Small factories and warehouses move boxes, fixtures and test rigs between benches where a cart can't turn. They need a low mecanum wheel AGV chassis: a driverless carrier that drives ahead, sideways and on the spot with its load on a flat deck. System integrators buy it and add their own software and person detection, which must be able to join the stop circuit. Staff start, stop and watch it from its front end, and must be able to push it by hand when it is switched off.

It works indoors on dry concrete, follows magnetic tape already laid, and talks to a host over CAN through an M12 socket. The battery must lift out from above with hand tools.

It is a middle-priced product. The maker is a small machine builder with milling, turning, sheet metal, welding and printing in house, and the usual suppliers of castings, mouldings, extrusions, rubber, coatings, circuit boards and drive parts.

| Need | Target or limit |
| --- | --- |
| Volume | 100 a year |
| Payload, spread over the deck | 100 kg |
| Drive rating | 48 V, 800 W |
| Top speed, loaded | at least 1.4 m/s |
| Emergency stop from top speed, loaded | within 0.6 m |
| Ramp | 5% |
| Uneven floor | all wheels stay down with one 25 mm out of plane |
| Length and width overall | at most 1,000 x 850 mm |
| Height, deck and its edges | at most 250 mm |
| Ground clearance, level floor | at least 25 mm |
| Clear deck area | at least 340 x 400 mm |
| Fixture points on the deck | four M5, 308 mm lengthwise by 250 mm across |
| Mass with battery | 60 kg |
| Driving time at 1 m/s, loaded | 4 h |

## Design

### What the wheels have to carry and push

I plan with 169 kg in all: 100 kg of payload and about 69 kg of chassis (rear module 34.4, front module 19.8, four wheel sets of 3.8). The deck's middle lies 159 mm behind the body's middle and the axles lie 322 mm from it, so the rear axle takes 75% of the payload. A rear wheel carries 37 kg of that and about 18 kg of chassis: 55 kg, or 540 N.

On a 5% ramp, with 4% assumed for rolling, the chassis needs 169 x 9.81 x 0.09 = 149 N of push.

### Keeping four wheels on a bad floor

A mecanum chassis steers by the balance of four pushes, so a lifted wheel sends it off course. A rigid frame is out.

Sprung wheels are the first alternative. One wheel 25 mm out of plane moves each spring by about 6 mm. To hold an empty rear wheel down (about 175 N) the rate can be at most 28 N/mm. The payload then sinks the rear by 13 mm, which takes the clearance from 29 to 16 mm.

I split the body instead. A front and a rear module twist against each other on a lengthwise shaft, 3° each way. That moves one wheel by 644 x sin 3° = 34 mm, with no springs and no sag under load. Two rubber-sleeved pins in slots end the twist.

The shaft is C45, 40 mm outside, in two 6008 bearings 100 mm apart. At rest it carries about 80 N m (500 N from the front wheels on a 220 mm lever, less the front module's own weight). The front wheels' peak push, 433 N at 112 mm below the shaft, brings that to 130 N m, or 24 MPa in a 40/25 mm tube. Strength doesn't set its size; the 25 mm bore does, because eight cables pass through it.

### Wheel size and roller direction

A 203 mm wheel puts the axle at 101.6 mm and its top 0.8 mm below the deck. With a 152 mm wheel the axle drops to 76 mm, and the 88 mm flange of its bearing housing would reach down to 32 mm, into the floor plate.

Track and wheelbase are both 644 mm. If the top rollers formed a diamond seen from above, every push would pass through the middle and the chassis couldn't turn. They form an X, which gives each wheel a lever of 644 / √2 = 455 mm.

Each wheel has twelve rollers at 45°. A 72 mm roller reaches just past the 15° that half a pitch asks, so one takes over before the last lets go. At that moment the load's line crosses the roller's axis about 32 mm from its middle, and the near bearing takes 540 x 62 / 60 = 560 N. The push along the roller, 306 N at peak torque, adds up to 306 x 16 / 60 = 82 N. A 698 bearing stands about 910 N at rest.

The polyurethane tread is moulded round a grooved aluminium core. The rollers sit between bent tabs of two 3 mm S355 plates. I estimate 260 MPa in these at peak torque, against 355 at yield; that is to be tested. Every turn loads the tabs afresh, so fatigue at their bends has to be worked out as well.

### Drive: belts, not motors on the axles

The 800 W become four 200 W servo motors of 0.64 N m at 3,000 rpm. Through 10:1 gearboxes alone the wheels would run at 300 rpm, or 3.2 m/s, twice what is useful. In line with the axles the motors don't fit either: the axle housing ends 181 mm from the middle plane, and a 35 mm shaft with 200 mm of gearbox and motor would cross that plane by 54 mm, into its opposite number.

So each motor lies inboard of its axle and drives it by an AT5 belt from 30 to 60 teeth. Pairs lie back to back with 64 mm between them.

- Speed: 3,000 / 20 = 150 rpm, or 1.6 m/s.
- Torque: 0.64 x 20 x 0.88 = 11 N m a wheel, 22 at peak. Four wheels push 433 N, against 149 needed.
- Belt: 22 N m on a 47.7 mm pitch radius pulls 460 N; twelve teeth in mesh carry about 600 N.
- Axle: 20 mm C45 in two 6004 bearings. Load, side push, drive push and belt pull bend it by 69 N m, or about 90 MPa at the outer bearing. It turns under that load, so its fatigue strength at the bearing seat and keyway is still to be calculated.

The motor mount slides 3 mm either way in the side plate to tension the belt. A bearing in its boss takes the belt's pull. The belt runs 18 mm outboard of it, so the gearbox shaft still sees 460 x 0.018 = 8 N m of bending, to be checked against its rating.

Left open, the belts would catch fingers behind the wheels, and a rule to switch off first isn't enough. So each belt and its pulleys lie in a fixed guard of 1.5 mm sheet, screwed to the side plate. Belt and wheel plate are 6.5 mm apart; the guard's face stands 2 mm from the one and 3 mm from the other, and costs no width. The wheel plate closes the guard's round opening at the large pulley. To reach a belt, switch off, then take off the wheel and the guard.

### A frame that holds the bores true

A welded sheet frame would need its bearing bores machined after welding. I screw the frame together from milled 6061 plate: 10 mm sides, which take cover screws in their edges, and 12 mm bulkheads. Bulkheads and rear sides are pocketed to a 4 mm web to save mass. Dowels place them on 5 mm floors, which also cool the motor drivers.

The fixture points place the deck beams. Two 15 x 20 mm bars lie 308 mm apart under a 4 mm deck. With 500 N in the middle of each, the stress is 61 MPa.

### Processes for a hundred a year

Castings would need tools for few pieces, so side plates and bulkheads are milled, round parts turned, floors cut by laser, and covers, belt guards and wheel plates cut by laser and bent. Only the treads, 4,800 a year, earn a mould. Fascia and tail cover are 1.5 mm steel; bands, deck, top cover and belt guards are 5052. Motors, gearboxes, belts, large pulleys, bearings, battery, switchgear, screen and controls are bought.

### Stopping without software

The emergency stop acts through a safety relay. It removes the torque from all four drivers and drops the brakes in the motors, whatever the controller does. A scanner or bumper can be looped in at the front terminal block. A key switch in the tail opens the brakes for pushing. They need 24 V for that, which the main converter can't give with the main switch off. So the key also turns on a small 30 W converter in the tail, fed from ahead of that switch through the charge gauge's port. The four brakes take 4 x 6 = 24 W. At an assumed 85% and a low battery's 44 V that is 24 / (0.85 x 44) = 0.64 A, and the port is fused at 1 A. With a flat battery, the 24 V can come from outside through the service socket.

The brakes give 0.64 x 20 = 12.8 N m a wheel, 504 N in all. That is 3 m/s², or 0.43 m from 1.6 m/s, plus the brakes' closing time. The 0.17 m left allows 0.1 s for relay and brakes; if they need longer, the drivers must cap the speed nearer 1.4 m/s. Each brake also takes 54 J a stop, to be compared with its data, since motor brakes are mostly made for holding.

### Cables, assembly and service

Cables pass the battery in ducts at its ends, so that it lifts out. The guide sensor reads the tape through the aluminium front floor, 38 mm up.

Axles and drives go on the side plates first. Floors get their electrics, then bulkheads and sides, then the bands, half of whose screws lie in the gap, and the end covers. The modules slide together and a lock nut holds the pivot. Belts follow and are tensioned, then come their guards and the wheels, then battery, harness, screen and deck. To reach the battery, undo eight deck screws and four clamp screws.

### Check against the brief

| Target | Verdict |
| --- | --- |
| 100 a year, middle price | processes suit it; not costed, which must be done before release |
| Payload 100 kg | stresses are below yield; not shown for fatigue of axles and wheel plates; wheel plates to be tested |
| 48 V, 800 W | met |
| Speed 1.4 m/s | met, 1.6 |
| Stop in 0.6 m | to be tested; the lightly loaded front wheels may slip |
| Ramp 5% | met, 433 N against 149 |
| Uneven floor 25 mm | met, 34 |
| 1,000 x 850 mm | met, 884 x 729 over lamps, bumpers and screw heads |
| Height 250 mm | met, deck 204, lips 218 |
| Clearance 25 mm | met, 29 under the screw heads |
| Deck 340 x 400 mm | met, 384 x 482 between bends and screw heads |
| Fixture points | met; a fixture's screws replace four of the deck's |
| Following the tape | to be tested; the steel fascia's lower flange lies 5 mm ahead of the sensor, and if it disturbs the reading the fascia must be aluminium |
| M12 CAN socket, battery from above, controls in front, person detection in the stop circuit | met |
| Pushing by hand when switched off | the key opens the brakes with the main switch off too; the push, 66 N for rolling when loaded plus the drag of gearboxes and motors, is to be measured |
| Mass 60 kg | missed, about 69 |
| 4 h of driving | to be tested; 1,024 Wh at an assumed 160 W gives 6 h |

The mass has no cheap cure: half the 9 kg battery would save 4.5 kg and leave 512 / 160 = 3.2 h of driving. Before release the buyer must say whether 69 kg will do.

One hazard stays open: the chassis doesn't detect people until the integrator adds that. It mustn't drive among staff before a scanner is in the stop circuit, or a bumper with the speed capped so that the chassis stops within the bumper's give.

A weak spot I accept: the many screwed plates take longer to assemble than a welded frame.

design.py (build123d, millimetres) builds the pieces and their assembly, and ends with product, the parts list, where each made piece names the folder of its shop programs. Its other words: bodies: what moves as one, the first standing still; joins: how the copies of a body hold; joints: a tree, each at 0 in the pose drawn; stops: copies that meet at the end of a range; couples: gears, screws, belts and cables; rolls: how it runs on the floor; cables: drawn only; order: each copy with the way it comes from, and how far; show: about six seconds of the product at work; along: threaded on before the wire is fixed; carries: the load of its use; yearly: how many are made in a year; spec: the ratings, loads, sizes and flows of such a product; drives: what moves each axis; tools: tool points with their payload. Part 1 of 3:

FILE: design.py
"""Mecanum wheel AGV chassis: two modules on a lengthwise pivot, four belt-driven wheels."""
import math
from collections import defaultdict

from build123d import *


# The plates and covers of a module are measured from the middle of the chassis: x toward that module's outer end,
# y across, z up from the ground. The front module is placed half a turn round. Drive parts have z along their shaft.

# ---- Body
HALF_LENGTH, HALF_WIDTH = 430, 250
UNDERSIDE, TOP, BEVEL = 33, 204, 55
FRONT_START, REAR_START = 128, -102  # where each module ends at the gap
SKIN = 1.5  # sheet of covers and brackets, and its inside bend radius
FLOOR_T, SIDE_T, BULKHEAD_T = 5, 10, 12
FLOOR_TOP, FRAME_TOP, INNER = UNDERSIDE + FLOOR_T, TOP - SKIN, HALF_WIDTH - SIDE_T
FLOOR_END = HALF_LENGTH - 2 * SKIN
EDGE_Y = HALF_WIDTH - SIDE_T / 2  # line of the screws in the side plates' edges
SEAM = 0.5  # between neighbouring covers
EDGE_BREAK = 0.3  # covers and floors are too large to tumble: both faces of their flat blanks are brushed
LID_END = 360  # top cover and deck end here, fascia and tail cover begin
END_SCREW_X = 366
CORNER_SCREW_Z = 141
RETURN_FLANGE, RETURN_SCREW_X, RETURN_SCREW_Y = 22, 416, (-180, 0, 180)  # under the floor
BAND_END = {FRONT_START: 195, REAR_START: -42}
BAND_TOP_SCREW_X = {FRONT_START: (155, 187), REAR_START: (-82, -52)}
BAND_SCREW_Y, BAND_SCREW_Z = (-213, -85, 85, 213), 186
BULKHEAD_SCREW_Z, BULKHEAD_HEAD, BULKHEAD_SINK = (55, 85, 115, 145, 175), 7.8, 4.5
FLOOR_SCREW_X = {FRONT_START: (175, 285, 395), REAR_START: (-55, 60, 175, 285, 395)}
FLOOR_SCREW_Y = (-160, 0, 160)  # into the bulkhead
FLOOR_DOWEL_X, FLOOR_DOWEL_Y = {FRONT_START: (195, 375), REAR_START: (-35, 375)}, (-200, 200)  # two for each side plate and bulkhead
DOWEL_SOCKET = (4.3, 7)  # two sockets take up 0.3 either way in their dowels' distance
EARTH_AT = (119, 117)  # earth screw in the rear side plate
POCKET_Z, POCKET_H, POCKET_R, POCKET_WEB = 114, 112, 10, 4  # lightening pockets
SIDE_POCKET, BULKHEAD_POCKETS = (-66, 106), ((66, 130), (170, 230))

# ---- Deck
DECK_T, DECK_BEND, DECK_LIP = 4, 5, 14
DECK_SCREW_X, DECK_POINT_Y = (5, 313), 125
BEAM_W, BEAM_H, BEAM_PLAY, BEAM_LEAD = 15, 20, 0.5, 1
TONGUE_H, NOTCH_DEPTH, NOTCH_R = 6, 8, 3
BEAM_L, BEAM_THREAD, BEAM_BOTTOM = 2 * (INNER - BEAM_PLAY), 14, TOP - DECK_T - BEAM_H

# ---- Top cover and screen
COVER_T, COVER_FLANGE = 2, 16
SCREEN_X = (BAND_END[FRONT_START] + LID_END) / 2
BEZEL, BEZEL_H, DISPLAY, DISPLAY_SHIFT = (154, 214), 7, (90, 160), -10
SCREEN_CUTOUT, SCREEN_DEPTH, VESA = (138, 192), 36, 75
SCREEN_SOCKET = (-28, -13)
CRADLE_L, CRADLE_WALL_Y, CRADLE_EDGE_Y = 152, 102, 126
CRADLE_SCREWS = (140, 234)

# ---- Fascia and tail
CONTROL_PITCH, CONTROL_HOLE = 70, 22.3
MARKER_Y, MARKER_Z, MARKER_D = 198, 118, 16
LIGHT_SLOT, LIGHT_Z, LIGHT_SCREW_Y = (166, 14), 97, 107
WINDOW_T, WINDOW_RIM = 5, (7, 2)
LIGHT_BAR, LIGHT_LEAD_Y, LIGHT_SLEEVE = (170, 16, 10), 40, (7, 5)
BRACKET_WALL_Y, BRACKET_EDGE_Y, BRACKET_Z = 94, 116, (91, 128)
RANGER_Z, RANGER_D, RANGER_HEAD, RANGER_L = 67, 30, 41, 40
GRILLE_Y, GRILLE_Z, GRILLE_PITCH, GRILLE_COUNT, GRILLE_HOLE = 137, 73, (11, 10), (6, 3), 4
SOUNDER_D, SOUNDER_H = 66, 16
GAUGE, GAUGE_CUTOUT, GAUGE_DEPTH = (120, 46, 6), (112, 38), 22
TAIL_Y, TAIL_Z = {"radio": -135, "breaker": -45, "service socket": 0, "charging socket": 45, "release converter": 88, "release key": 135}, 110
BREAKER, BREAKER_CUTOUT, SOCKET_D, SERVICE_D, SERVICE_DEPTH = (28, 52, 2), (22, 46), 20, 16, 19
RADIO, RADIO_DEPTH = (46, 14), 24
RELEASE_CONVERTER = (46, 36, 18)  # behind the tail cover
BUMPER, BUMPER_STUD, BUMPER_PLATE, BUMPER_Y = (25, 21, 20), (6, 18), 2, 220  # they meet a wall before any fitting of the tail
LAMP_DEPTH, BLOCK_DEPTH, MARKER_DEPTH, BREAKER_DEPTH, SOCKET_DEPTH, BREAKER_POLES = 42, 52, 26, 52, 16, 17

# ---- Wheels
WHEEL_D, WHEELBASE, TRACK = 203.2, 644, 644
AXLE_X, AXLE_Z = WHEELBASE / 2, WHEEL_D / 2
ROLLERS, ROLLER_ANGLE = 12, 45
ROLLER_D, ROLLER_END_D, ROLLER_L = 32, 25.2, 72
ROLLER_R = (WHEEL_D - ROLLER_D) / 2
CORE_D, CORE_BORE, CORE_L, ROLLER_BEARING = 22, 16, 66, (8, 19, 6)
CORE_GROOVE, CORE_GROOVE_Z, TREAD_LIP = (20, 4), (12, 21), 20
SLEEVE_COLLAR, SLEEVE_BORE, SLEEVE_NOSE = 11, 6.1, 10
ROLLER_SEAT = CORE_L / 2 - ROLLER_BEARING[2]  # a bearing's inner face from the roller's middle
CORE_SHOULDER = ROLLER_SEAT - 0.1  # the core's shoulders stand back, so that the spacer alone takes the screw's clamp
PLATE_T, PLATE_BEND, PLATE_Z, PLATE_BORE = 3, 6, 36, 47  # PLATE_Z: inner face from the wheel's middle
TAB_Z, TAB_R, TAB_HOLE = 37.5, 8, 6.4  # TAB_Z: inner face from the roller's middle
TOOTH_TIP, TOOTH_ROOT = 97, 68
RELIEF_R = 4  # the root beside each bend is round, so that it doesn't crack
PLATE_SCREW_R, PLATE_HOLE_R, PLATE_HOLE = 30, 52, 6
INDEX_SLOT, INDEX_W, INDEX_R = (30, 42), 4.5, 33
DOWEL, DOWEL_DRILL, DOWEL_REAM = (4, 10), 3.85, 3.98
HUB_D, HUB_RECESS_D, HUB_RECESS = 76, 42, 34
HUB_WAIST_D, HUB_WAIST_Z, HUB_THREAD = 52, 19, 11
# Hand of the rollers (1: right) and angle of the index slot. The top rollers form an X, so that each wheel pushes 455 from the middle.
CORNERS = {"front left": (1, 216), "front right": (-1, 84), "rear left": (-1, 96), "rear right": (1, 324)}

# ---- Axles, measured outward from the chassis' middle plane
AXLE_D, AXLE_SHOULDER, AXLE_THREAD, AXLE_BEARING = 20, 25, 18, (20, 42, 12)
AXLE_BEARING_Y = (188, 240)
HOUSING_D, HOUSING_SPIGOT, HOUSING_FLANGE, HOUSING_PCD = 56, 54, (88, 10), 72
HOUSING_Y, HOUSING_LIP = (181, 255), 36
CLIP_GROOVE, CLIP_T, CLIP_LUG, CLIP_B, CLIP_HOLE, CLIP_GAP = 44.5, 1.75, 5.9, 4.1, 2.5, 7.1  # DIN 472 for a 42 bore
AXLE_KEY, AXLE_KEY_Y = (6, 63, 3.5, 2.8), 291.5  # DIN 6885: width, length, depth in shaft and in hub
AXLE_END = TRACK / 2 + PLATE_Z + PLATE_T - HUB_RECESS - 1
AXLE_WASHER, PULLEY_WASHER = (36, 9, 4), (22, 5.5, 3)

# ---- Belts: AT5, 16 wide, polyurethane with steel cords. Twelve teeth in mesh carry 600 N; the peak torque pulls 460 N.
BELT_PITCH, BELT_W, BELT_TEETH, BELT_Y = 5, 16, 98, 268.5
BELT_T, BELT_LAND, BELT_TOOTH, BELT_FLANK = 2.7, 0.61, (2.5, 1.2), 25  # BELT_LAND: from the cords to the pulley's tips
SMALL_TEETH, LARGE_TEETH, PULLEY_FACE, PULLEY_FLANGE = 30, 60, 17, (99, 1.5)
GROOVE, GROOVE_TIP_R, GROOVE_ROOT_R = (2.7, 1.25), 0.7, 0.3  # AT5 groove to ISO 17396: width at the bottom, depth
BELT_CENTRES = 130.3
MOTOR_X = AXLE_X - BELT_CENTRES
LARGE_PULLEY_Y = (BELT_Y - PULLEY_FACE / 2 - PULLEY_FLANGE[1], BELT_Y + PULLEY_FACE / 2 + PULLEY_FLANGE[1])
GUARD_X, GUARD_WALL, GUARD_EDGE, GUARD_SCREWS, GUARD_OPENING = 269, (111, 58), 126, (239, 60), 104  # GUARD_WALL: inner faces from the guard's middle
GUARD_FACE = LARGE_PULLEY_Y[1] - HALF_WIDTH  # its inner face from the side plate

# ---- Drives, measured outward from the gearbox's face
BOSS_D, BOSS_END = 56, 26
MOUNT, MOUNT_SCREWS, TENSION_TRAVEL, NUT_STRIP = (70, 104, 8), (40, 86), 6, (56, 12, 8)
GEARBOX_Y = INNER - MOUNT[2]
SERVO_FLANGE, SERVO_PILOT, SERVO_PCD, SERVO_SHAFT = 60, 50, 70, 14  # the 60 mm servo flange
SERVO_KEY, OUTPUT_COLLAR, OUTPUT_L = (5, 25, 3, 2.3), 4, 35
GEARBOX_L, MOTOR_L, MOTOR_FLANGE_T, GEAR_RATIO = 80, 120, 8, 10
MOTOR_PLUGS, MOTOR_PLUG_H = {"power": 52, "brake": 77, "encoder": 102}, 40  # behind the motor's face
PULLEY_BEARING, PULLEY_BEARING_Z = (25, 47, 12), 12.5
PULLEY_RECESS = 24

# ---- Body pivot, along x
PIVOT_Z, PIVOT_RANGE, PIVOT_BEARING = 112, 3, (40, 68, 15)
PIVOT_BEARING_X = (-102, -2)
SHAFT_BORE, SHAFT_NECK, SHAFT_FLANGE, SHAFT_PCD, SHAFT_END = 25, 50, (85, 10), 68, 28
PIVOT_HOUSING_D, PIVOT_SPIGOT, PIVOT_FLANGE, PIVOT_PCD, PIVOT_LIP = 80, 80, (120, 10), 102, 62
PIVOT_HOUSING_X = (-104, 15)
PIVOT_SPACER_D, SPACER_COLLAR, SPACER_NOSE = 49, (PIVOT_LIP - 1, 6), 3
PIVOT_RING_T, RING_SEAT, PIVOT_NUT, PIVOT_PITCH, THREAD_RELIEF = 2.5, 2, (58, 9), 1.5, 2.5
STOP_Y, STOP_PIN_D, STOP_SINK, STOP_THREAD, BUFFER = 150, 20, 3, 14, (24, 12, 16)
STOP_TRAVEL = 2 * STOP_Y * math.sin(math.radians(PIVOT_RANGE))

# ---- Electrics
BATTERY, BATTERY_X, HANDLE = (95, 370, 135), 102.5, (45, 120, 10, 3)
TRAY_L, TRAY_H, CLAMP_W, CLAMP_T, CLAMP_BEND, CLAMP_SCREWS = 436, 28, 60, 4, 5, (36, 414)
PAD, PAD_Y, PAD_SQUEEZE = (56, 60, 6), 148, 2
BATTERY_PORTS = {"plus": (-15, 118), "minus": (15, 118), "charge": (12, 78), "gauge": (-12, 78), "bus": (0, 52)}
FOOT_T, PLUG_H = 3, 10  # feet and plugs of the bought units
DRIVER_AT, DRIVER, DRIVER_SCREWS = (310, 135), (116, 76, 35), 128
DRIVER_PORTS = {"motor": (-42, 0), "encoder": (-20, 0), "torque off": (-20, 26), "bus a": (2, -18), "bus b": (2, 18),
                "plus a": (26, -10), "plus b": (26, 10), "minus a": (44, -10), "minus b": (44, 10)}
CONTACTOR_AT, CONTACTOR, CONTACTOR_SCREWS = (275, -45), (54, 54, 62), 68
CONTACTOR_PORTS = {"in": (0, -14), "out": (0, 14), "coil": (17, 0), "auxiliary": (-17, 0)}
PRECHARGE_AT, PRECHARGE, PRECHARGE_SCREWS = (351, -70), (44, 44, 22), 56
PRECHARGE_PORTS = {"in": (-10, -10), "start": (10, -10), "coil": (-10, 10), "out": (10, 10)}
CHOPPER_AT, CHOPPER, CHOPPER_SCREWS, CHOPPER_PORTS = (403, -150), (120, 34, 28), 134, {"plus": (-40, 0), "minus": (-22, 0)}
BLOCK_AT, BLOCK, BLOCK_SCREWS = {"front": (285, -79), "rear": (403, 40)}, (104, 30, 16), 118
BLOCK_PORTS = {k: (14 * (k // 2 - 3), 14 * (k % 2) - 7) for k in range(14)}
BLOCK_WAYS = {"front": ("brake a", "brake b", "rear", "relay", "torque off a", "torque off b", "emergency stop", "reset"),
              "rear": ("radio", "precharge", "service socket", "contactor", "torque off a", "brake a", "release converter", "front",
                       "bus in", "bus out", "torque off b", "brake b", "release key", "relay")}
BUS_AT, BUS, BUS_SCREWS = {"plus": (305, 20), "minus": (305, 62)}, (104, 24, 20), 118
BUS_PORTS = {k: (20 * (k - 2), 0) for k in range(5)}
CONVERTER_AT, CONVERTER, CONVERTER_SCREWS = (-10, -150), (120, 80, 38), 134
CONVERTER_PORTS = {"plus": (-40, -26), "minus": (-20, -26), "out a": (40, -26), "out b": (20, -26)}
RAIL_AT, RAIL_L, RAIL_SCREWS, RAIL = (-10, 150), 80, 60, (35, 27, 7.5, 1)  # EN 60715 top hat rail
RELAY = (22.5, 90, 56)
RELAY_PORTS = {"supply": (0, 30), "contacts": (0, -36), "stop": (0, -20), "link": (0, -4)}
GUIDE_X, GUIDE, GUIDE_SCREWS, GUIDE_PORT = 388, (150, 30, 12), 164, (-60, 0)  # it reads the tape through the aluminium floor
FRONT_EARTH_AT, EARTH_WASHER = (232, 75), (8, 4.3, 0.8)
EARTH_HOLE, EARTH_B, EARTH_T, EARTH_F, EARTH_H, EARTH_BARREL, EARTH_BARRELL, EARTH_SLEEVE = 4.3, 8.5, 0.8, 7.8, 10.5, 4, 4.8, 4.9  # crimp ring terminal M4
DUCT, DUCT_Y, WALL_DUCT_Z, DUCT_SLOT = (70, 16, 16), 229, 178, 6  # cables pass the battery's ends, so that it lifts out
BOARD_X, BOARD, BOARD_HOLES, HEADER_H = 305, (130, 120, 1.6), (118, 108), 7
PIN_PITCH = 2.5  # of the board's JST XH plugs
STANDOFF_M, STANDOFF_H, STANDOFF_STUD, STANDOFF_THREAD, STANDOFF_AF = 3, 10, 5, 6, 5.5
BOARD_PORTS = {"red lamp": (56, -39), "stop key": (56, -23.5), "ranger": (56, -7), "light bar": (56, 8.5), "start key": (56, 24), "green lamp": (56, 39),
               "guide": (38, -52), "sounder a": (20, -52), "sounder b": (20, 52), "marker a": (2, -52), "marker b": (2, 52), "front bus": (-16, 52),
               "relay": (-56, -35), "screen": (-56, -13), "rear bus": (-56, 9), "supply": (-56, 33)}

# ---- Threads and fits
PITCH = {3: 0.5, 4: 0.7, 5: 0.8, 6: 1, 8: 1.25}
TAP_DRILL = {3: 2.5, 4: 3.3, 5: 4.2, 6: 5, 8: 6.8}
CLEAR = {3: 3.4, 4: 4.5, 5: 5.5, 6: 6.6, 8: 9}
CLINCH = {3: (4.2, 6.3, 1.5), 5: (6.4, 8.7, 2)}  # shank, body, height
LEAD_IN, PRESS, LIGHT_PRESS, SLIP, SPIGOT_PLAY = 0.5, 0.02, 0.012, 0.02, 0.05
SINK = 2.24  # countersinks to ISO 10642, in thread diameters
# Every screw that has no lock nut is set with medium thread locker, which the joins leave out
SCREWS = {"Cover screw": ("ISO7380", 4, 10), "Deck screw": ("ISO7380", 4, 20), "Deck point screw": ("ISO10642", 5, 16), "Band screw": ("ISO7380", 6, 12),
          "Floor screw": ("ISO7380", 5, 16), "Bulkhead screw": ("ISO4762", 4, 20), "Unit screw": ("ISO7380", 4, 8), "Short screw": ("ISO7380", 4, 6),
          "Earth screw": ("ISO7380", 4, 6), "Small screw": ("ISO7380", 3, 6), "Bracket screw": ("ISO7380", 5, 6), "Clamp screw": ("ISO7380", 4, 10),
          "Plate screw": ("ISO7380", 6, 12), "Roller screw": ("ISO4762", 6, 90), "Axle screw": ("ISO4762", 8, 20), "Housing screw": ("ISO4762", 6, 20),
          "Mount screw": ("ISO10642", 6, 25), "Gearbox screw": ("ISO10642", 5, 16), "Motor screw": ("ISO4762", 5, 16), "Pulley screw": ("ISO7380", 5, 12),
          "Pivot screw": ("ISO4762", 8, 20)}

UP, DOWN = (Align.CENTER, Align.CENTER, Align.MIN), (Align.CENTER, Align.CENTER, Align.MAX)
SIDES = (-1, 1)
FACE = Plane((HALF_LENGTH, 0, 0), x_dir=(0, 1, 0), z_dir=(1, 0, 0))  # the upright outer face of fascia and tail cover
SLOPE = Plane((HALF_LENGTH - BEVEL / 2, 0, TOP - BEVEL / 2), x_dir=(0, 1, 0), z_dir=(1, 0, 1))
FLIP = Rot(180, 0, 0)


# ======== Shared features

def facing(point, way):
    """A place whose z looks that way."""
    return Plane(point, z_dir=way).location


def grid(size, centre=(0, 0)):
    return [(centre[0] + i * size[0] / 2, centre[1] + k * size[1] / 2) for i in SIDES for k in SIDES]


def circle(radius, count, first=0):
    return [(radius * math.cos(a), radius * math.sin(a)) for a in (math.radians(first + 360 * k / count) for k in range(count))]


def tapped(places, size, depth):
    """Blind threads, drilled three pitches deeper."""
    with Locations(*places):
        CounterBoreHole(TAP_DRILL[size] / 2, size / 2, depth, depth + 3 * PITCH[size])


def bored(places, diameter, depth):
    with Locations(*places):
        Hole(diameter / 2, depth)


def lead_in(piece, diameter):
    """Chamfers the round edges of that size."""
    chamfer([e for e in piece.edges().filter_by(GeomType.CIRCLE) if abs(2 * e.radius - diameter) < 0.001], LEAD_IN)


def break_edges(piece, thickness):
    """Chamfers a sheet's outline on both faces, before it has holes."""
    def square(edge):
        faces = [face for face in piece.faces() if edge in face.edges()]
        first, second = (face.normal_at(edge @ 0.5) for face in faces)
        through = abs(edge.length - thickness) < 0.001 and all(face.area < thickness * face.outer_wire().length for face in faces)
        return first.get_angle(second) > 45 and not through
    chamfer(piece.edges().filter_by(square), EDGE_BREAK)


def bent_section(points, thickness, radius):
    """The section of a bent sheet that lies to the left of the line through the points."""
    line = [Vector(p) for p in points]
    ways = [(b - a).normalized() for a, b in zip(line, line[1:])]
    lefts = [Vector(-w.Y, w.X) for w in ways]
    mitres = [lefts[0], *((a + b) / (1 + a.dot(b)) for a, b in zip(lefts, lefts[1:])), lefts[-1]]
    other = [p + m * thickness for p, m in zip(line, mitres)]
    with BuildSketch() as section:
        Polygon(*line, *other[::-1], align=None)
        for k in range(1, len(line) - 1):
            outside, inside = (line[k], other[k]) if ways[k - 1].cross(ways[k]).Z > 0 else (other[k], line[k])
            fillet(section.vertices().sort_by_distance(outside)[0], radius + thickness)
            fillet(section.vertices().sort_by_distance(inside)[0], radius)
    return section.sketch


def hat_section(edge, wall, foot, crown, thickness, radius=None):
    """Two feet at height foot, and a crown between two walls; the sheet lies above these heights."""
    return bent_section([(-edge, foot), (-wall, foot), (-wall, crown), (wall, crown), (wall, foot), (edge, foot)], thickness, radius or thickness)


def lathe_section(points, broken=(), edge=LEAD_IN):
    """Half the section of a round piece from (diameter, z) corners; the corners numbered in broken are chamfered."""
    with BuildSketch(Plane.XZ) as section:
        Polygon(*[(d / 2, z) for d, z in points], align=None)
        for k in broken:
            chamfer(section.vertices().sort_by_distance((points[k][0] / 2, points[k][1], 0))[0], edge)
    return section.sketch


def ring(outside, bore, length, edge=0.3):
    with BuildPart() as piece:
        revolve(lathe_section([(bore, 0), (outside, 0), (outside, length), (bore, length)], range(4) if edge else (), edge))
    return piece.part


def hub_keyway(bore, key):
    with BuildSketch() as way:
        Rectangle(bore / 2 + key[3], key[0], align=(Align.MIN, Align.CENTER))
    return way.sketch


def key_outline(shaft, key, middle):
    """A round-ended key's outline on the floor of its keyway, which faces +x."""
    with BuildSketch(Plane.YZ.offset(shaft / 2 - key[2])) as outline:
        with Locations((0, middle)):
            SlotOverall(key[1], key[0], rotation=90)
    return outline.sketch


def pitch_radius(teeth):
    return teeth * BELT_PITCH / (2 * math.pi)


def tooth_section(width, height, over):
    """A belt's tooth or a pulley's groove, from its narrow end at x = -height to x = over."""
    wide = width + 2 * (height + over) * math.tan(math.radians(BELT_FLANK))
    with BuildSketch() as section:
        Polygon((-height, -width / 2), (over, -wide / 2), (over, wide / 2), (-height, width / 2), align=None)
        fillet(section.vertices().group_by(Axis.X)[0], GROOVE_ROOT_R)
    return section.sketch


def pulley_section(teeth):
    tip = pitch_radius(teeth) - BELT_LAND
    with BuildSketch() as section:
        Circle(tip)
        with PolarLocations(tip, teeth):
            add(tooth_section(*GROOVE, over=0.2), mode=Mode.SUBTRACT)
        fillet([v for v in section.vertices() if abs(math.hypot(v.X, v.Y) - tip) < 0.001], GROOVE_TIP_R)
    return section.sketch


def beam_notches():
    """Each is open upward, and its round corners lead a beam's tongue to the middle."""
    with BuildSketch() as outlines:
        with Locations(*[(x, TOP - DECK_T) for x in DECK_SCREW_X]):
            RectangleRounded(BEAM_W + 0.2 + 2 * NOTCH_R, 2 * TONGUE_H, NOTCH_R)
    return outlines.sketch


def pockets(spans):
    with BuildSketch() as outlines:
        for first, last in spans:
            with Locations(((first + last) / 2, POCKET_Z)):
                RectangleRounded(abs(last - first), POCKET_H, POCKET_R)
    return outlines.sketch


def along(at, span, turned=False):
    """The two screws of a bought unit."""
    return [(at[0], at[1] + s * span / 2) if turned else (at[0] + s * span / 2, at[1]) for s in SIDES]


def lid_screws(start):
    """Where the band, the lid and the end cover are screwed to a side plate's upper edge."""
    return BAND_TOP_SCREW_X[start], DECK_SCREW_X if start == REAR_START else (SCREEN_X,), (END_SCREW_X,)


def under_walls(start, xs, ys):
    """Places on a floor: along both side plates, and along the bulkhead."""
    return [(x, s * EDGE_Y) for s in SIDES for x in xs], [(start + SKIN + BULKHEAD_T / 2, y) for y in ys]


def floor_screws(start):
    return under_walls(start, FLOOR_SCREW_X[start], FLOOR_SCREW_Y)


def floor_dowels(start):
    return sum(under_walls(start, FLOOR_DOWEL_X[start], FLOOR_DOWEL_Y), [])


# ======== Frames

def side_plate(start):
    """x along the module, y up, z through the plate from its inner face."""
    first, last, mitre = start + SKIN + BULKHEAD_T, HALF_LENGTH - SKIN, SKIN * math.tan(math.radians(22.5))
    seat = TOP - DECK_T if start == REAR_START else FRAME_TOP
    bevel = [(last, TOP - BEVEL - mitre), (HALF_LENGTH - BEVEL - mitre, FRAME_TOP)]
    step = [(LID_END, FRAME_TOP), (LID_END - DECK_BEND, seat), (BAND_END[start] + DECK_BEND, seat), (BAND_END[start], FRAME_TOP)] if seat < FRAME_TOP else []
    band, lid, end = lid_screws(start)
    middle = SIDE_T / 2
    with BuildPart() as plate:
        with BuildSketch() as outline:
            Polygon((first, FLOOR_TOP), (last, FLOOR_TOP), *bevel, *step, (first, FRAME_TOP), align=None)
            fillet([outline.vertices().sort_by_distance(p)[0] for p in bevel + step[1:3]], 8)
            with Locations((AXLE_X, AXLE_Z)):
                Circle(HOUSING_SPIGOT / 2, mode=Mode.SUBTRACT)
            with Locations((MOTOR_X, AXLE_Z)):
                SlotCenterToCenter(TENSION_TRAVEL, BOSS_D + 0.2, mode=Mode.SUBTRACT)
            with Locations((AXLE_X, AXLE_Z)), PolarLocations(HOUSING_PCD / 2, 4, 45):
                Circle(6 / 2, mode=Mode.SUBTRACT)
        extrude(amount=SIDE_T)
        lead_in(plate, HOUSING_SPIGOT)
        with Locations(*[(*p, SIDE_T) for p in grid(MOUNT_SCREWS, (MOTOR_X, AXLE_Z))]):  # the belt is set from outside
            CounterSinkHole(CLEAR[6] / 2, SINK * 6 / 2, SIDE_T, 90)
        bored([(*p, SIDE_T) for p in grid(GUARD_SCREWS, (GUARD_X, AXLE_Z))], 4, SIDE_T)
        if start == REAR_START:
            extrude(beam_notches(), NOTCH_DEPTH, mode=Mode.SUBTRACT)
            extrude(pockets([SIDE_POCKET]), SIDE_T - POCKET_WEB, mode=Mode.SUBTRACT)
            bored([(*EARTH_AT, 0)], 4, SIDE_T)
        tapped([facing((x, FRAME_TOP, middle), (0, 1, 0)) for x in band + end], 4, 10)
        tapped([facing((x, seat - TONGUE_H if start == REAR_START else seat, middle), (0, 1, 0)) for x in lid], 4, 12)
        tapped([facing((last, CORNER_SCREW_Z, middle), (1, 0, 0))], 4, 10)
        tapped([facing((x, FLOOR_TOP, middle), (0, -1, 0)) for x in FLOOR_SCREW_X[start]], 5, 13)
        bored([facing((x, FLOOR_TOP, middle), (0, -1, 0)) for x in FLOOR_DOWEL_X[start]], *DOWEL_SOCKET)
        tapped([facing((first, z, middle), (-1, 0, 0)) for z in BULKHEAD_SCREW_Z], 4, 14)
    return plate.part


def make_front_right_side_plate():
    return side_plate(FRONT_START)


def make_front_left_side_plate():
    with BuildPart() as plate:
        mirror(make_front_right_side_plate(), Plane.XY.offset(SIDE_T / 2))
    return plate.part


def make_rear_left_side_plate():
    return side_plate(REAR_START)


def make_rear_right_side_plate():
    with BuildPart() as plate:
        mirror(make_rear_left_side_plate(), Plane.XY.offset(SIDE_T / 2))
    return plate.part


def floor(start, threads):
    drivers = [p for s in SIDES for p in along((DRIVER_AT[0], s * DRIVER_AT[1]), DRIVER_SCREWS)]
    with BuildPart() as plate:
        with BuildSketch():
            with Locations((start + SKIN, 0)):
                Rectangle(FLOOR_END - start - SKIN, 2 * HALF_WIDTH, align=(Align.MIN, Align.CENTER))
        extrude(amount=FLOOR_T)
        break_edges(plate, FLOOR_T)
        with BuildSketch():
            for d, points in [(CLEAR[5], sum(floor_screws(start), [])), (DOWEL_REAM, floor_dowels(start)), (4, drivers + [(RETURN_SCREW_X, y) for y in RETURN_SCREW_Y]), *threads]:
                with Locations(*points):
                    Circle(d / 2)
        extrude(amount=FLOOR_T, mode=Mode.SUBTRACT)
    return plate.part


def make_front_floor():
    return floor(FRONT_START, [(3, grid(BOARD_HOLES, (BOARD_X, 0))), (4, along((GUIDE_X, 0), GUIDE_SCREWS, True) + along(BLOCK_AT["front"], BLOCK_SCREWS) + [FRONT_EARTH_AT])])


def make_rear_floor():
    units = along(CONTACTOR_AT, CONTACTOR_SCREWS) + along(CONVERTER_AT, CONVERTER_SCREWS, True) + along(RAIL_AT, RAIL_SCREWS, True)
    units += along(PRECHARGE_AT, PRECHARGE_SCREWS) + along(CHOPPER_AT, CHOPPER_SCREWS, True) + along(BLOCK_AT["rear"], BLOCK_SCREWS, True)
    return floor(REAR_START, [(4, units + [p for at in BUS_AT.values() for p in along(at, BUS_SCREWS)] + grid(CLAMP_SCREWS, (BATTERY_X, 0)))])


def bulkhead(bore, pcd):
    """x across the chassis, y up, the face toward the gap on z = 0 and the plate below it."""
    with BuildPart() as plate:
        with BuildSketch():
            with Locations((0, FLOOR_TOP)):
                Rectangle(2 * HALF_WIDTH, FRAME_TOP - FLOOR_TOP, align=(Align.CENTER, Align.MIN))
            with Locations((0, PIVOT_Z)):
                Circle(bore / 2, mode=Mode.SUBTRACT)
                with PolarLocations(pcd / 2, 6):
                    Circle(8 / 2, mode=Mode.SUBTRACT)
            with Locations(*[(y, BAND_SCREW_Z) for y in BAND_SCREW_Y]):
                Circle(6 / 2, mode=Mode.SUBTRACT)
        extrude(amount=-BULKHEAD_T)
        lead_in(plate, bore)
        chamfer(plate.edges().filter_by(Axis.X).group_by(Axis.Y)[-1].sort_by(Axis.Z)[-1], 1)  # clears the band's bend
        extrude(pockets([(s * a, s * b) for s in SIDES for a, b in BULKHEAD_POCKETS]), POCKET_WEB - BULKHEAD_T, mode=Mode.SUBTRACT)
        with Locations(*[(s * EDGE_Y, z) for s in SIDES for z in BULKHEAD_SCREW_Z]):
            CounterBoreHole(CLEAR[4] / 2, BULKHEAD_HEAD / 2, BULKHEAD_SINK)
        tapped([facing((y, FLOOR_TOP, -BULKHEAD_T / 2), (0, -1, 0)) for y in FLOOR_SCREW_Y], 5, 13)
        bored([facing((y, FLOOR_TOP, -BULKHEAD_T / 2), (0, -1, 0)) for y in FLOOR_DOWEL_Y], *DOWEL_SOCKET)
    return plate.part


def make_front_bulkhead():
    with BuildPart() as plate:
        add(bulkhead(SHAFT_NECK, SHAFT_PCD))
        with Locations(*[(s * STOP_Y, PIVOT_Z) for s in SIDES]):
            CounterBoreHole(CLEAR[8] / 2, STOP_PIN_D / 2, STOP_SINK)
    return plate.part


def make_rear_bulkhead():
    with BuildPart() as plate:
        add(bulkhead(PIVOT_SPIGOT, PIVOT_PCD))
        with BuildSketch():
            with Locations(*[(s * STOP_Y, PIVOT_Z) for s in SIDES]):
                SlotOverall(BUFFER[0] + STOP_TRAVEL, BUFFER[0] + 2, rotation=90)
        extrude(amount=-BULKHEAD_T, mode=Mode.SUBTRACT)
    return plate.part


def make_deck_beam():
    """It hangs in the side plates' notches by its tongues, through which the deck's screws pass."""
    with BuildPart() as beam:
        Box(BEAM_L, BEAM_W, BEAM_H, align=UP)
        chamfer(beam.edges().filter_by(Axis.Y).group_by(Axis.Z)[0], BEAM_LEAD)
        with BuildSketch(Plane.XY.offset(BEAM_H)):
            Rectangle(BEAM_L + 2 * NOTCH_DEPTH, BEAM_W)
            with GridLocations(2 * HALF_WIDTH, 0, 2, 1):
                SlotCenterToCenter(SIDE_T, CLEAR[4], mode=Mode.SUBTRACT)
        extrude(amount=-TONGUE_H)
        tapped([(s * DECK_POINT_Y, 0, BEAM_H) for s in SIDES], 5, BEAM_THREAD)
    return beam.part


# ======== Covers

def end_cover():
    """What fascia and tail cover share: return flange, upright face with two grilles, slope and top flange."""
    low = UNDERSIDE - SKIN
    line = [(HALF_LENGTH - RETURN_FLANGE, low), (HALF_LENGTH, low), (HALF_LENGTH, TOP - BEVEL), (HALF_LENGTH - BEVEL, TOP), (LID_END + SEAM, TOP)]
    with BuildPart() as cover:
        extrude(Plane.XZ * bent_section(line, SKIN, SKIN), HALF_WIDTH, both=True)
        break_edges(cover, SKIN)
        bored([(END_SCREW_X, s * EDGE_Y, TOP) for s in SIDES] + [(RETURN_SCREW_X, y, low) for y in RETURN_SCREW_Y], CLEAR[4], 2 * SKIN)
        bored([FACE.location * Pos(s * EDGE_Y, CORNER_SCREW_Z) for s in SIDES], CLEAR[4], 2 * SKIN)
        with Locations(*[FACE.location * Pos(s * GRILLE_Y, GRILLE_Z) for s in SIDES]), GridLocations(*GRILLE_PITCH, *GRILLE_COUNT):
            CounterSinkHole(GRILLE_HOLE / 2, GRILLE_HOLE / 2 + EDGE_BREAK, 2 * SKIN, 90)  # rims as brushed; in the tail they are vents
    return cover.part


def light_slot(play=0):
    with BuildSketch() as slot:
        Rectangle(LIGHT_SLOT[0] - 2 * play, LIGHT_SLOT[1] - 2 * play)
        fillet(slot.vertices().group_by(Axis.Y)[-1], 11 - play)
        fillet(slot.vertices().group_by(Axis.Y)[0], 2 - play)
    return slot.sketch


def control_hole():
    """22 mm with key notch, IEC 60947-5-1."""
    with BuildSketch() as hole:
        Circle(CONTROL_HOLE / 2)
        Rectangle(3.2, 13, align=(Align.CENTER, Align.MIN))
    return hole.sketch


def make_fascia():
    with BuildPart() as fascia:
        add(end_cover())
        with BuildSketch(SLOPE):
            with GridLocations(CONTROL_PITCH, 0, 5, 1):
                add(control_hole())
        extrude(amount=-SKIN, mode=Mode.SUBTRACT)
        with BuildSketch(FACE):
            with Locations((0, LIGHT_Z)):
                add(light_slot())
            with Locations((0, RANGER_Z)):
                Circle(RANGER_D / 2 + 0.25)
            with Locations((0, MARKER_Z)):
                with GridLocations(2 * MARKER_Y, 0, 2, 1):
                    Circle(MARKER_D / 2 + 0.1)
                with GridLocations(2 * LIGHT_SCREW_Y, 0, 2, 1):
                    Circle(CLEAR[5] / 2)
        extrude(amount=-SKIN, mode=Mode.SUBTRACT)
    return fascia.part


def make_tail_cover():
    with BuildPart() as tail:
        add(end_cover())
        with BuildSketch(SLOPE):
            RectangleRounded(*GAUGE_CUTOUT, 1)
        extrude(amount=-SKIN, mode=Mode.SUBTRACT)
        with BuildSketch(FACE):  # main switch, brake release, sockets, radio and bumpers
            with Locations((TAIL_Y["breaker"], TAIL_Z)):
                RectangleRounded(*BREAKER_CUTOUT, 1)
            with Locations((TAIL_Y["release key"], TAIL_Z)):
                add(control_hole())
            for name, d in (("charging socket", SOCKET_D), ("service socket", SERVICE_D), ("radio", SERVICE_D)):
                with Locations((TAIL_Y[name], TAIL_Z)):
                    Circle(d / 2 + 0.1)
            with Locations(*[(s * BUMPER_Y, TAIL_Z) for s in SIDES]):
                Circle(CLEAR[6] / 2)
        extrude(amount=-SKIN, mode=Mode.SUBTRACT)
    return tail.part


def band(start, bore, stop_length, stop_width):
    line = [(BAND_END[start] - SEAM, TOP), (start, TOP), (start, UNDERSIDE - SKIN)]
    with BuildPart() as cover:
        extrude(Plane.XZ * bent_section(line, SKIN, SKIN), HALF_WIDTH, both=True)
        break_edges(cover, SKIN)
        bored([(x, s * EDGE_Y, TOP) for s in SIDES for x in BAND_TOP_SCREW_X[start]], CLEAR[4], 2 * SKIN)
        with BuildSketch(Plane.YZ.offset(start)):
            with Locations(*[(y, BAND_SCREW_Z) for y in BAND_SCREW_Y]):
                Circle(CLEAR[6] / 2)
            with Locations((0, PIVOT_Z)):  # for the pivot and its stops
                Circle(bore / 2)
                with GridLocations(2 * STOP_Y, 0, 2, 1):
                    SlotOverall(stop_length, stop_width, rotation=90)
        extrude(amount=SKIN, mode=Mode.SUBTRACT)
    return cover.part


def make_front_band():
    return band(FRONT_START, SHAFT_NECK + 4, STOP_PIN_D + 5, STOP_PIN_D + 3)


def make_rear_band():
    return band(REAR_START, PIVOT_SPIGOT + 4, BUFFER[0] + STOP_TRAVEL + 6, BUFFER[0] + 6)


def make_deck():
    first, under = BAND_END[REAR_START], TOP - DECK_T
    with BuildPart() as deck:
        extrude(Plane.XZ * bent_section([(first, TOP + DECK_LIP), (first, under), (LID_END, under), (LID_END, TOP + DECK_LIP)], DECK_T, DECK_BEND), HALF_WIDTH, both=True)
        fillet(deck.edges().filter_by(Axis.X).group_by(Axis.Z)[-1], 5)
        break_edges(deck, DECK_T)
        bored([(x, s * EDGE_Y, TOP) for s in SIDES for x in DECK_SCREW_X], CLEAR[4], DECK_T)
        with Locations(*[(x, s * DECK_POINT_Y, TOP) for s in SIDES for x in DECK_SCREW_X]):
            CounterSinkHole(CLEAR[5] / 2, SINK * 5 / 2, DECK_T, 90)
    return deck.part


def make_top_cover():
    """The middle of its underside is the origin."""
    half, span = (LID_END - BAND_END[FRONT_START]) / 2, INNER - 3
    line = [(half, COVER_T - COVER_FLANGE), (half, COVER_T), (-half, COVER_T), (-half, COVER_T - COVER_FLANGE)]
    with BuildPart() as cover:
        extrude(Plane.XZ * bent_section(line, COVER_T, COVER_T), span, both=True)  # stiffening flanges
        with BuildSketch():
            Rectangle(2 * half, 2 * HALF_WIDTH)
            Rectangle(2 * half, 2 * (span + COVER_T), mode=Mode.SUBTRACT)  # bend reliefs
            Rectangle(2 * half - 5 * COVER_T, 2 * HALF_WIDTH)
        extrude(amount=COVER_T)
        break_edges(cover, COVER_T)
        with BuildSketch():
            RectangleRounded(*SCREEN_CUTOUT, 2)
            with Locations(*grid(CRADLE_SCREWS)):
                Circle(CLEAR[3] / 2)
            with GridLocations(0, 2 * EDGE_Y, 1, 2):
                Circle(CLEAR[4] / 2)
        extrude(amount=COVER_T, mode=Mode.SUBTRACT)
    return cover.part


def make_screen_cradle():
    back = COVER_T - SCREEN_DEPTH
    with BuildPart() as cradle:
        extrude(Plane.YZ * hat_section(CRADLE_EDGE_Y, CRADLE_WALL_Y, -SKIN, back - SKIN, SKIN), CRADLE_L / 2, both=True)
        bored(grid(CRADLE_SCREWS), CLINCH[3][0], 2 * SKIN)
        with BuildSketch(Plane.XY.offset(back)):
            with Locations(*grid((VESA, VESA))):  # VESA 75
                Circle(CLEAR[4] / 2)
            with Locations(SCREEN_SOCKET):
                RectangleRounded(22, 30, 3)
        extrude(amount=-SKIN, mode=Mode.SUBTRACT)
    return cradle.part


def make_light_window():
    """Its flange lies behind the fascia, below z = 0."""
    with BuildPart() as window:
        with BuildSketch():
            RectangleRounded(LIGHT_SLOT[0] + 2 * WINDOW_RIM[0], LIGHT_SLOT[1] + 2 * WINDOW_RIM[1], 2)
        extrude(amount=SKIN - WINDOW_T)
        extrude(light_slot(play=0.2), SKIN)
    return window.part


def make_light_bracket():
    """x across the chassis, y up, its feet against the fascia on z = 0."""
    back = SKIN - WINDOW_T - LIGHT_BAR[2]
    with BuildPart() as bracket:
        extrude(Plane.XZ.offset(-BRACKET_Z[0]) * hat_section(BRACKET_EDGE_Y, BRACKET_WALL_Y, -SKIN, back - SKIN, SKIN), BRACKET_Z[1] - BRACKET_Z[0], dir=(0, 1, 0))
        chamfer(bracket.edges().filter_by(Axis.Z).group_by(Axis.Y)[0].sort_by(lambda e: abs(e.center().X))[-2:], 11)  # clears the sounders
        bored([(s * LIGHT_SCREW_Y, MARKER_Z) for s in SIDES], CLINCH[5][0], 2 * SKIN)
        bored([(LIGHT_LEAD_Y, LIGHT_Z + 2, back)], LIGHT_SLEEVE[0] + 1, 2 * SKIN)
    return bracket.part


def make_battery_tray():
    half = BATTERY[0] / 2 + 0.5 + SKIN
    with BuildPart() as tray:
        extrude(Plane.XZ * bent_section([(-half, TRAY_H), (-half, 0), (half, 0), (half, TRAY_H)], SKIN, SKIN), TRAY_L / 2, both=True)
        bored(grid(CLAMP_SCREWS), CLEAR[4], 2 * SKIN)
    return tray.part


def make_battery_clamp():
    with BuildPart() as clamp:
        extrude(Plane.YZ * hat_section(TRAY_L / 2, BATTERY[1] / 2 + 1, 0, BATTERY[2] + PAD[2] - PAD_SQUEEZE, CLAMP_T, CLAMP_BEND), CLAMP_W / 2, both=True)
        bored(grid(CLAMP_SCREWS), CLEAR[4], 2 * CLAMP_T)
    return clamp.part


def make_battery_pad():
    with BuildPart() as pad:
        with BuildSketch():
            RectangleRounded(*PAD[:2], 4)
        extrude(amount=PAD[2])
    return pad.part


# ======== Wheels

def make_right_hand_plate():
    """The inner face lies on z = 0. Each tab is bent about a line parallel to the radius through its roller."""
    slant = math.radians(ROLLER_ANGLE)
    corner = (TAB_Z - PLATE_Z * math.cos(slant)) / math.sin(slant)  # where the inner faces of plate and tab meet
    setback = PLATE_BEND * math.tan(slant / 2)
    bend = corner - setback
    eye = (TAB_Z * math.sin(slant) - corner) / math.cos(slant) - setback  # from the end of the bend to the hole
    tab_plane = Plane((0, corner + setback * math.cos(slant), -setback * math.sin(slant)), x_dir=(1, 0, 0), z_dir=(0, math.sin(slant), math.cos(slant)))
    with BuildPart() as tab:
        with BuildSketch(Plane.XZ.offset(-bend)):
            with Locations((TOOTH_ROOT, 0)):
                Rectangle(TOOTH_TIP - TOOTH_ROOT, PLATE_T, align=Align.MIN)
        revolve(axis=Axis((0, bend, -PLATE_BEND), (-1, 0, 0)), revolution_arc=ROLLER_ANGLE)
        with BuildSketch(tab_plane):
            with BuildLine():
                ends = [tangent_point((x, 0), (ROLLER_R, eye), TAB_R, s) for x, s in ((TOOTH_TIP, -1), (TOOTH_ROOT, 1))]
                Polyline(ends[1], (TOOTH_ROOT, 0), (TOOTH_TIP, 0), ends[0])
                ThreePointArc(ends[0], (ROLLER_R, eye + TAB_R), ends[1])
            make_face()
            with Locations((ROLLER_R, eye)):
                Circle(TAB_HOLE / 2, mode=Mode.SUBTRACT)
        extrude(amount=PLATE_T, dir=tab_plane.z_dir)
    tip, root, relief = Vector(TOOTH_TIP, bend), Vector(TOOTH_ROOT, bend), Vector(TOOTH_ROOT - RELIEF_R, bend)
    next_tip = tip.rotate(Axis.Z, 360 / ROLLERS)
    tooth = [tip, root, relief - Vector(0, RELIEF_R), tangent_point(next_tip, relief, RELIEF_R, -1), next_tip]
    with BuildPart() as plate:
        with BuildSketch():
            with BuildLine():
                for k in range(ROLLERS):
                    points = [p.rotate(Axis.Z, 360 * k / ROLLERS) for p in tooth]
                    Line(points[:2])
                    ThreePointArc(points[1:4])
                    Line(points[3:])
            make_face()
            Circle(PLATE_BORE / 2, mode=Mode.SUBTRACT)
            with PolarLocations(PLATE_SCREW_R, 3, 60):
                Circle(CLEAR[6] / 2, mode=Mode.SUBTRACT)
            with PolarLocations(PLATE_HOLE_R, 3):
                Circle(PLATE_HOLE / 2, mode=Mode.SUBTRACT)
            with Locations((sum(INDEX_SLOT) / 2, 0)):
                SlotOverall(INDEX_SLOT[1] - INDEX_SLOT[0], INDEX_W, mode=Mode.SUBTRACT)
        extrude(amount=PLATE_T, dir=(0, 0, 1))
        with PolarLocations(0, ROLLERS):
            add(tab.part)
    return plate.part


def tangent_point(point, centre, radius, side):
    """Where a line from the point touches the circle, on its left (1) or right (-1)."""
    out = Vector(point) - Vector(centre)
    return Vector(centre) + (out.normalized() * radius).rotate(Axis.Z, -side * math.degrees(math.acos(radius / out.length)))


def make_left_hand_plate():
    with BuildPart() as plate:
        mirror(make_right_hand_plate(), Plane.XZ)
    return plate.part


def make_wheel_hub():
    neck, nose, spigot = LARGE_PULLEY_Y[1] - TRACK / 2, PLATE_Z + PLATE_T, PLATE_BORE - 0.2
    outline = [(AXLE_D, neck), (spigot, neck), (spigot, -PLATE_Z), (HUB_D, -PLATE_Z), (HUB_D, -HUB_WAIST_Z), (HUB_WAIST_D, -HUB_WAIST_Z), (HUB_WAIST_D, HUB_WAIST_Z),
               (HUB_D, HUB_WAIST_Z), (HUB_D, PLATE_Z), (spigot, PLATE_Z), (spigot, nose), (HUB_RECESS_D, nose), (HUB_RECESS_D, nose - HUB_RECESS), (AXLE_D, nose - HUB_RECESS)]
    with BuildPart() as hub:
        revolve(lathe_section(outline, (0, 1, 3, 8, 10, 11)))
        extrude(hub_keyway(AXLE_D, AXLE_KEY), -neck, both=True, mode=Mode.SUBTRACT)  # DIN 6885
        for face in (Pos(0, 0, PLATE_Z), FLIP * Pos(0, 0, PLATE_Z)):
            tapped([face * Pos(p) for p in circle(PLATE_SCREW_R, 3, 60)], 6, HUB_THREAD)
            with Locations(face * Pos(INDEX_R, 0)):
                CounterBoreHole(DOWEL_DRILL / 2, DOWEL_REAM / 2, DOWEL[1] - PLATE_T, DOWEL[1])
    return hub.part


def roller_core_outside():
    """(diameter, z) corners, with the grooves that the tread fills."""
    root, width = CORE_GROOVE
    middles = sorted(s * z for s in SIDES for z in CORE_GROOVE_Z)
    grooves = [(d, z + s * width / 2) for z in middles for d, s in ((CORE_D, -1), (root, -1), (root, 1), (CORE_D, 1))]
    return [(CORE_D, -CORE_L / 2), *grooves, (CORE_D, CORE_L / 2)]


def make_roller_core():
    end, seat, bore = CORE_L / 2, CORE_SHOULDER, ROLLER_BEARING[1] - LIGHT_PRESS
    outline = [(bore, end), (bore, seat), (CORE_BORE, seat), (CORE_BORE, -seat), (bore, -seat), (bore, -end), *roller_core_outside()]
    with BuildPart() as core:
        revolve(lathe_section(outline, (0, 5), 0.3))
    return core.part


def make_roller_tread():
    """The barrel follows the wheel's round outline. It fills the core's grooves and reaches round both its ends, so that the drive can't push it along."""
    end, rim = ROLLER_L / 2, ROLLER_L / 2 - 0.2
    inside = [(TREAD_LIP, -end), (TREAD_LIP, -CORE_L / 2), *roller_core_outside(), (TREAD_LIP, CORE_L / 2), (TREAD_LIP, end)]
    with BuildPart() as tread:
        with BuildSketch(Plane.XZ):
            with BuildLine():
                Polyline((ROLLER_END_D / 2, -rim), *[(d / 2, z) for d, z in inside], (ROLLER_END_D / 2, rim))
                ThreePointArc((ROLLER_END_D / 2, rim), (ROLLER_D / 2, 0), (ROLLER_END_D / 2, -rim))
            make_face()
        revolve()
    return tread.part


def make_roller_sleeve():
    """It slips through its bearing, and its nose centres the spacer. The screw, drawn to 5 N m, clamps the inner rings; only the turning outer ones are pressed."""
    journal, nose, collar, tip = ROLLER_BEARING[0] - SLIP, ROLLER_BEARING[0] - 0.2, CORE_L / 2, ROLLER_SEAT - SLEEVE_NOSE
    outline = [(SLEEVE_BORE, tip), (nose, tip), (nose, ROLLER_SEAT), (journal, ROLLER_SEAT + 0.5), (journal, collar),
               (SLEEVE_COLLAR, collar), (SLEEVE_COLLAR, TAB_Z), (SLEEVE_BORE, TAB_Z)]
    with BuildPart() as sleeve:
        revolve(lathe_section(outline, (1, 6, 7)))
    return sleeve.part


def make_roller_spacer():
    bore = ROLLER_BEARING[0]
    with BuildPart() as spacer:
        revolve(lathe_section([(bore, -ROLLER_SEAT), (SLEEVE_COLLAR, -ROLLER_SEAT), (SLEEVE_COLLAR, ROLLER_SEAT), (bore, ROLLER_SEAT)], (0, 3)))
    return spacer.part


# ======== Axles and drives

def make_axle():
    """Its inner end is the origin."""
    base, width = AXLE_BEARING_Y[0] - 1, AXLE_BEARING[2]
    seat, stub = AXLE_D + PRESS / 2, AXLE_D - SLIP
    first, second, third, end = AXLE_BEARING_Y[0] + width - base, AXLE_BEARING_Y[1] - base, AXLE_BEARING_Y[1] + width - base, AXLE_END - base
    outline = [(0, 0), (seat, 0), (seat, first), (AXLE_SHOULDER, first), (AXLE_SHOULDER, second), (seat, second), (seat, third), (stub, third + 1), (stub, end), (0, end)]
    with BuildPart() as axle:
        revolve(lathe_section(outline, (1, 3, 4, 8)))
        extrude(key_outline(AXLE_D, AXLE_KEY, AXLE_KEY_Y - base), AXLE_KEY[0], mode=Mode.SUBTRACT)
        tapped([(0, 0, end)], 8, AXLE_THREAD)
    return axle.part


def make_axle_housing():
    """The flange seats on z = 0. The bearings lie between the lip and a circlip."""
    low, high, clip, lip = (y - INNER for y in (*HOUSING_Y, AXLE_BEARING_Y[0], AXLE_BEARING_Y[1] + AXLE_BEARING[2]))
    (flange, thickness), bore, spigot, slot = HOUSING_FLANGE, AXLE_BEARING[1] + SLIP, HOUSING_SPIGOT - SPIGOT_PLAY, CLIP_T + 0.1
    outline = [(bore, low), (HOUSING_D, low), (HOUSING_D, -thickness), (flange, -thickness), (flange, 0), (spigot, 0), (spigot, high), (HOUSING_LIP, high), (HOUSING_LIP, lip),
               (bore, lip), (bore, clip), (CLIP_GROOVE, clip), (CLIP_GROOVE, clip - slot), (bore, clip - slot)]
    with BuildPart() as housing:
        revolve(lathe_section(outline, (0, 1, 3, 4, 6)))
        bored(circle(HOUSING_PCD / 2, 4, 45), CLEAR[6], thickness)
    return housing.part


def make_axle_spacer():
    return ring(26, AXLE_D + 0.1, LARGE_PULLEY_Y[0] - AXLE_BEARING_Y[1] - AXLE_BEARING[2])


def make_axle_washer():
    return ring(*AXLE_WASHER, edge=0)


def make_pulley_washer():
    return ring(*PULLEY_WASHER, edge=0)

def make_motor_mount():
    """The gearbox seats on z = 0. The boss slides in the side plate to tension the belt."""
    pilot, seat = SERVO_PILOT + SLIP, PULLEY_BEARING[1] + SLIP
    with BuildPart() as mount:
        with BuildSketch():
            RectangleRounded(*MOUNT[:2], 6)
            with Locations(*grid(MOUNT_SCREWS)):
                SlotCenterToCenter(TENSION_TRAVEL, CLEAR[6], mode=Mode.SUBTRACT)
        extrude(amount=MOUNT[2])
        with Locations(*[(*p, MOUNT[2]) for p in circle(SERVO_PCD / 2, 4, 45)]):
            CounterSinkHole(CLEAR[5] / 2, SINK * 5 / 2, MOUNT[2], 90)
        Cylinder(BOSS_D / 2, BOSS_END, align=UP)
        chamfer(mount.edges().group_by(Axis.Z)[-1], LEAD_IN)
        room = [(0, -1), (MOUNT[0], -1), (MOUNT[0], 0), (pilot, 0), (pilot, OUTPUT_COLLAR), (seat, OUTPUT_COLLAR), (seat, BOSS_END), (BOSS_D, BOSS_END), (0, BOSS_END + 1)]
        revolve(lathe_section(room, (3, 6)), mode=Mode.SUBTRACT)
    return mount.part


def make_nut_strip():
    """It lies behind two slots of the mount, and spreads the screws' pull."""
    with BuildPart() as strip:
        Box(*NUT_STRIP, align=UP)
        bored(along((0, 0), MOUNT_SCREWS[0]), 6, NUT_STRIP[2])
    return strip.part


def make_motor_pulley():
    """z from the gearbox's face. The bearing is pressed on its hub and floats in the mount, so that both come out from outside."""
    journal, shoulder = PULLEY_BEARING[0] + PRESS / 2, PULLEY_BEARING_Z + PULLEY_BEARING[2]
    first, last, floor_z = BELT_Y - GEARBOX_Y - PULLEY_FACE / 2, BELT_Y - GEARBOX_Y + PULLEY_FACE / 2, OUTPUT_L + 1
    bore = SERVO_SHAFT + SLIP
    with BuildPart() as pulley:
        extrude(Plane.XY.offset(first) * pulley_section(SMALL_TEETH), PULLEY_FACE)
        revolve(lathe_section([(0, OUTPUT_COLLAR), (journal, OUTPUT_COLLAR), (journal, shoulder), (30, shoulder), (30, first), (0, first)], (1,)))
        with Locations((0, 0, last)):
            CounterBoreHole(bore / 2, PULLEY_RECESS / 2, last - floor_z)
        chamfer(pulley.edges().group_by(Axis.Z)[0].sort_by(SortBy.RADIUS)[0], LEAD_IN)
        extrude(hub_keyway(SERVO_SHAFT, SERVO_KEY), last, mode=Mode.SUBTRACT)  # DIN 6885
    return pulley.part


def make_belt_guard():
    """Its feet seat on the side plate, on z = 0. The wheel's plate closes the round opening."""
    (length, width), relief = GUARD_WALL, SKIN + 0.5
    with BuildPart() as guard:
        extrude(Plane.XZ * hat_section(GUARD_EDGE, length, 0, GUARD_FACE, SKIN), width - relief, both=True)
        extrude(Plane.YZ * bent_section([(-width, 0.5), (-width, GUARD_FACE), (width, GUARD_FACE), (width, 0.5)], SKIN, SKIN), length - relief, both=True)
        bored(grid(GUARD_SCREWS), CLEAR[4], 2 * SKIN)
        with BuildSketch(Plane.XY.offset(GUARD_FACE)):
            with Locations((AXLE_X - GUARD_X, 0)):
                Circle(GUARD_OPENING / 2)
        extrude(amount=SKIN, mode=Mode.SUBTRACT)
    return guard.part


# ======== Body pivot

def make_pivot_shaft():
    """The flange seats on z = 0, inside the front bulkhead."""
    base, (journal, _, width) = -FRONT_START - SKIN - BULKHEAD_T, PIVOT_BEARING
    first, second, end = PIVOT_BEARING_X[0] - base, PIVOT_BEARING_X[1] - base, SHAFT_END - base
    neck, seat, waist, relief = SHAFT_NECK - SPIGOT_PLAY, journal - SLIP, journal - 0.6, journal - 2.4
    groove = second + width + RING_SEAT  # the seat runs on past the bearing, to centre the support ring
    outline = [(SHAFT_BORE, -SHAFT_FLANGE[1]), (SHAFT_FLANGE[0], -SHAFT_FLANGE[1]), (SHAFT_FLANGE[0], 0), (neck, 0), (neck, first), (seat, first), (seat, first + width + 4),
               (waist, first + width + 6), (waist, second - 6), (seat, second - 4), (seat, groove), (relief, groove), (relief, groove + THREAD_RELIEF),
               (journal, groove + THREAD_RELIEF), (journal, end), (SHAFT_BORE, end)]
    with BuildPart() as shaft:
        revolve(lathe_section(outline, (0, 1, 2, 4, 14, 15), 1))
        bored(circle(SHAFT_PCD / 2, 6), CLEAR[8], SHAFT_FLANGE[1])
    return shaft.part


def make_pivot_housing():
    """The flange seats on z = 0, inside the rear bulkhead. A bearing is pressed in from each end."""
    base, (_, outside, width), (flange, thickness) = REAR_START + SKIN + BULKHEAD_T, PIVOT_BEARING, PIVOT_FLANGE
    high, low, upper, lower = (base - x for x in (*PIVOT_HOUSING_X, PIVOT_BEARING_X[0] + width, PIVOT_BEARING_X[1]))
    bore, spigot = outside - PRESS, PIVOT_SPIGOT - SPIGOT_PLAY
    outline = [(bore, low), (PIVOT_HOUSING_D, low), (PIVOT_HOUSING_D, -thickness), (flange, -thickness), (flange, 0), (spigot, 0), (spigot, high), (bore, high),
               (bore, upper), (PIVOT_LIP, upper), (PIVOT_LIP, lower), (bore, lower)]
    with BuildPart() as housing:
        revolve(lathe_section(outline, (0, 1, 3, 4, 6, 7)))
        bored(circle(PIVOT_PCD / 2, 6), CLEAR[8], thickness)
    return housing.part


def make_pivot_spacer():
    """Its two collars keep it on the housing's axis until the shaft comes."""
    length, bore, (collar, width) = PIVOT_BEARING_X[1] - PIVOT_BEARING_X[0] - PIVOT_BEARING[2], PIVOT_BEARING[0] + 0.2, SPACER_COLLAR
    half = [(bore, 0), (PIVOT_SPACER_D, 0), (PIVOT_SPACER_D, SPACER_NOSE), (collar, SPACER_NOSE), (collar, SPACER_NOSE + width), (PIVOT_SPACER_D, SPACER_NOSE + width)]
    with BuildPart() as spacer:
        revolve(lathe_section(half + [(d, length - z) for d, z in half[::-1]], (0, 3, 8, 11), 1))
    return spacer.part


def make_stop_pin():
    body, d = FRONT_START + REAR_START + SKIN + STOP_SINK, STOP_PIN_D - 2 * SPIGOT_PLAY
    with BuildPart() as pin:
        revolve(lathe_section([(0, 0), (d, 0), (d, body), (BUFFER[1], body), (BUFFER[1], body + BUFFER[2]), (0, body + BUFFER[2])], (1, 2, 4)))
        tapped([FLIP], 8, STOP_THREAD)
    return pin.part


def make_stop_buffer():
    return ring(*BUFFER, edge=0)


def make_controller_board():
    with BuildPart() as board:
        with BuildSketch():
            Rectangle(*BOARD[:2])
            with Locations(*grid(BOARD_HOLES)):
                Circle(1.6, mode=Mode.SUBTRACT)
        extrude(amount=BOARD[2])
    return board.part


# ======== Standard parts

def make_screw(name):
    standard, d, length = SCREWS[name]
    with BuildPart() as screw:
        Cylinder(d / 2, length, align=DOWN)
        chamfer(screw.edges().group_by(Axis.Z)[0], 0.6 * PITCH[d])
        if standard == "ISO4762":
            top, key = d, {4: 3, 5: 4, 6: 5, 8: 6}[d]
            Cylinder({4: 7, 5: 8.5, 6: 10, 8: 13}[d] / 2, top, align=UP)
        elif standard == "ISO7380":
            top, key, head = 0.55 * d, {3: 2, 4: 2.5, 5: 3, 6: 4}[d], {3: 5.7, 4: 7.6, 5: 9.5, 6: 10.5}[d]
            Cylinder(head / 2, top, align=UP)
            fillet(screw.edges().group_by(Axis.Z)[-1], 0.8 * top)
        else:
            top, key = 0, {5: 3, 6: 4}[d]
            Cone(d / 2, SINK * d / 2, 0.62 * d, align=DOWN)
        with BuildSketch(Plane.XY.offset(top)):
            RegularPolygon(key / 2, 6, major_radius=False)
        extrude(amount=-0.4 * d, mode=Mode.SUBTRACT)
    return screw.part


def hex_nut(thread, flats, height):
    with BuildPart() as nut:
        with BuildSketch():
            RegularPolygon(flats / 2, 6, major_radius=False)
            Circle(thread / 2, mode=Mode.SUBTRACT)
        extrude(amount=height)
    return nut.part


def make_lock_nut():
    with BuildPart() as nut:
        add(hex_nut(6, 10, 5.2))
        revolve(lathe_section([(6, 5.2), (9.4, 5.2), (8, 7), (6, 7)]))
    return nut.part
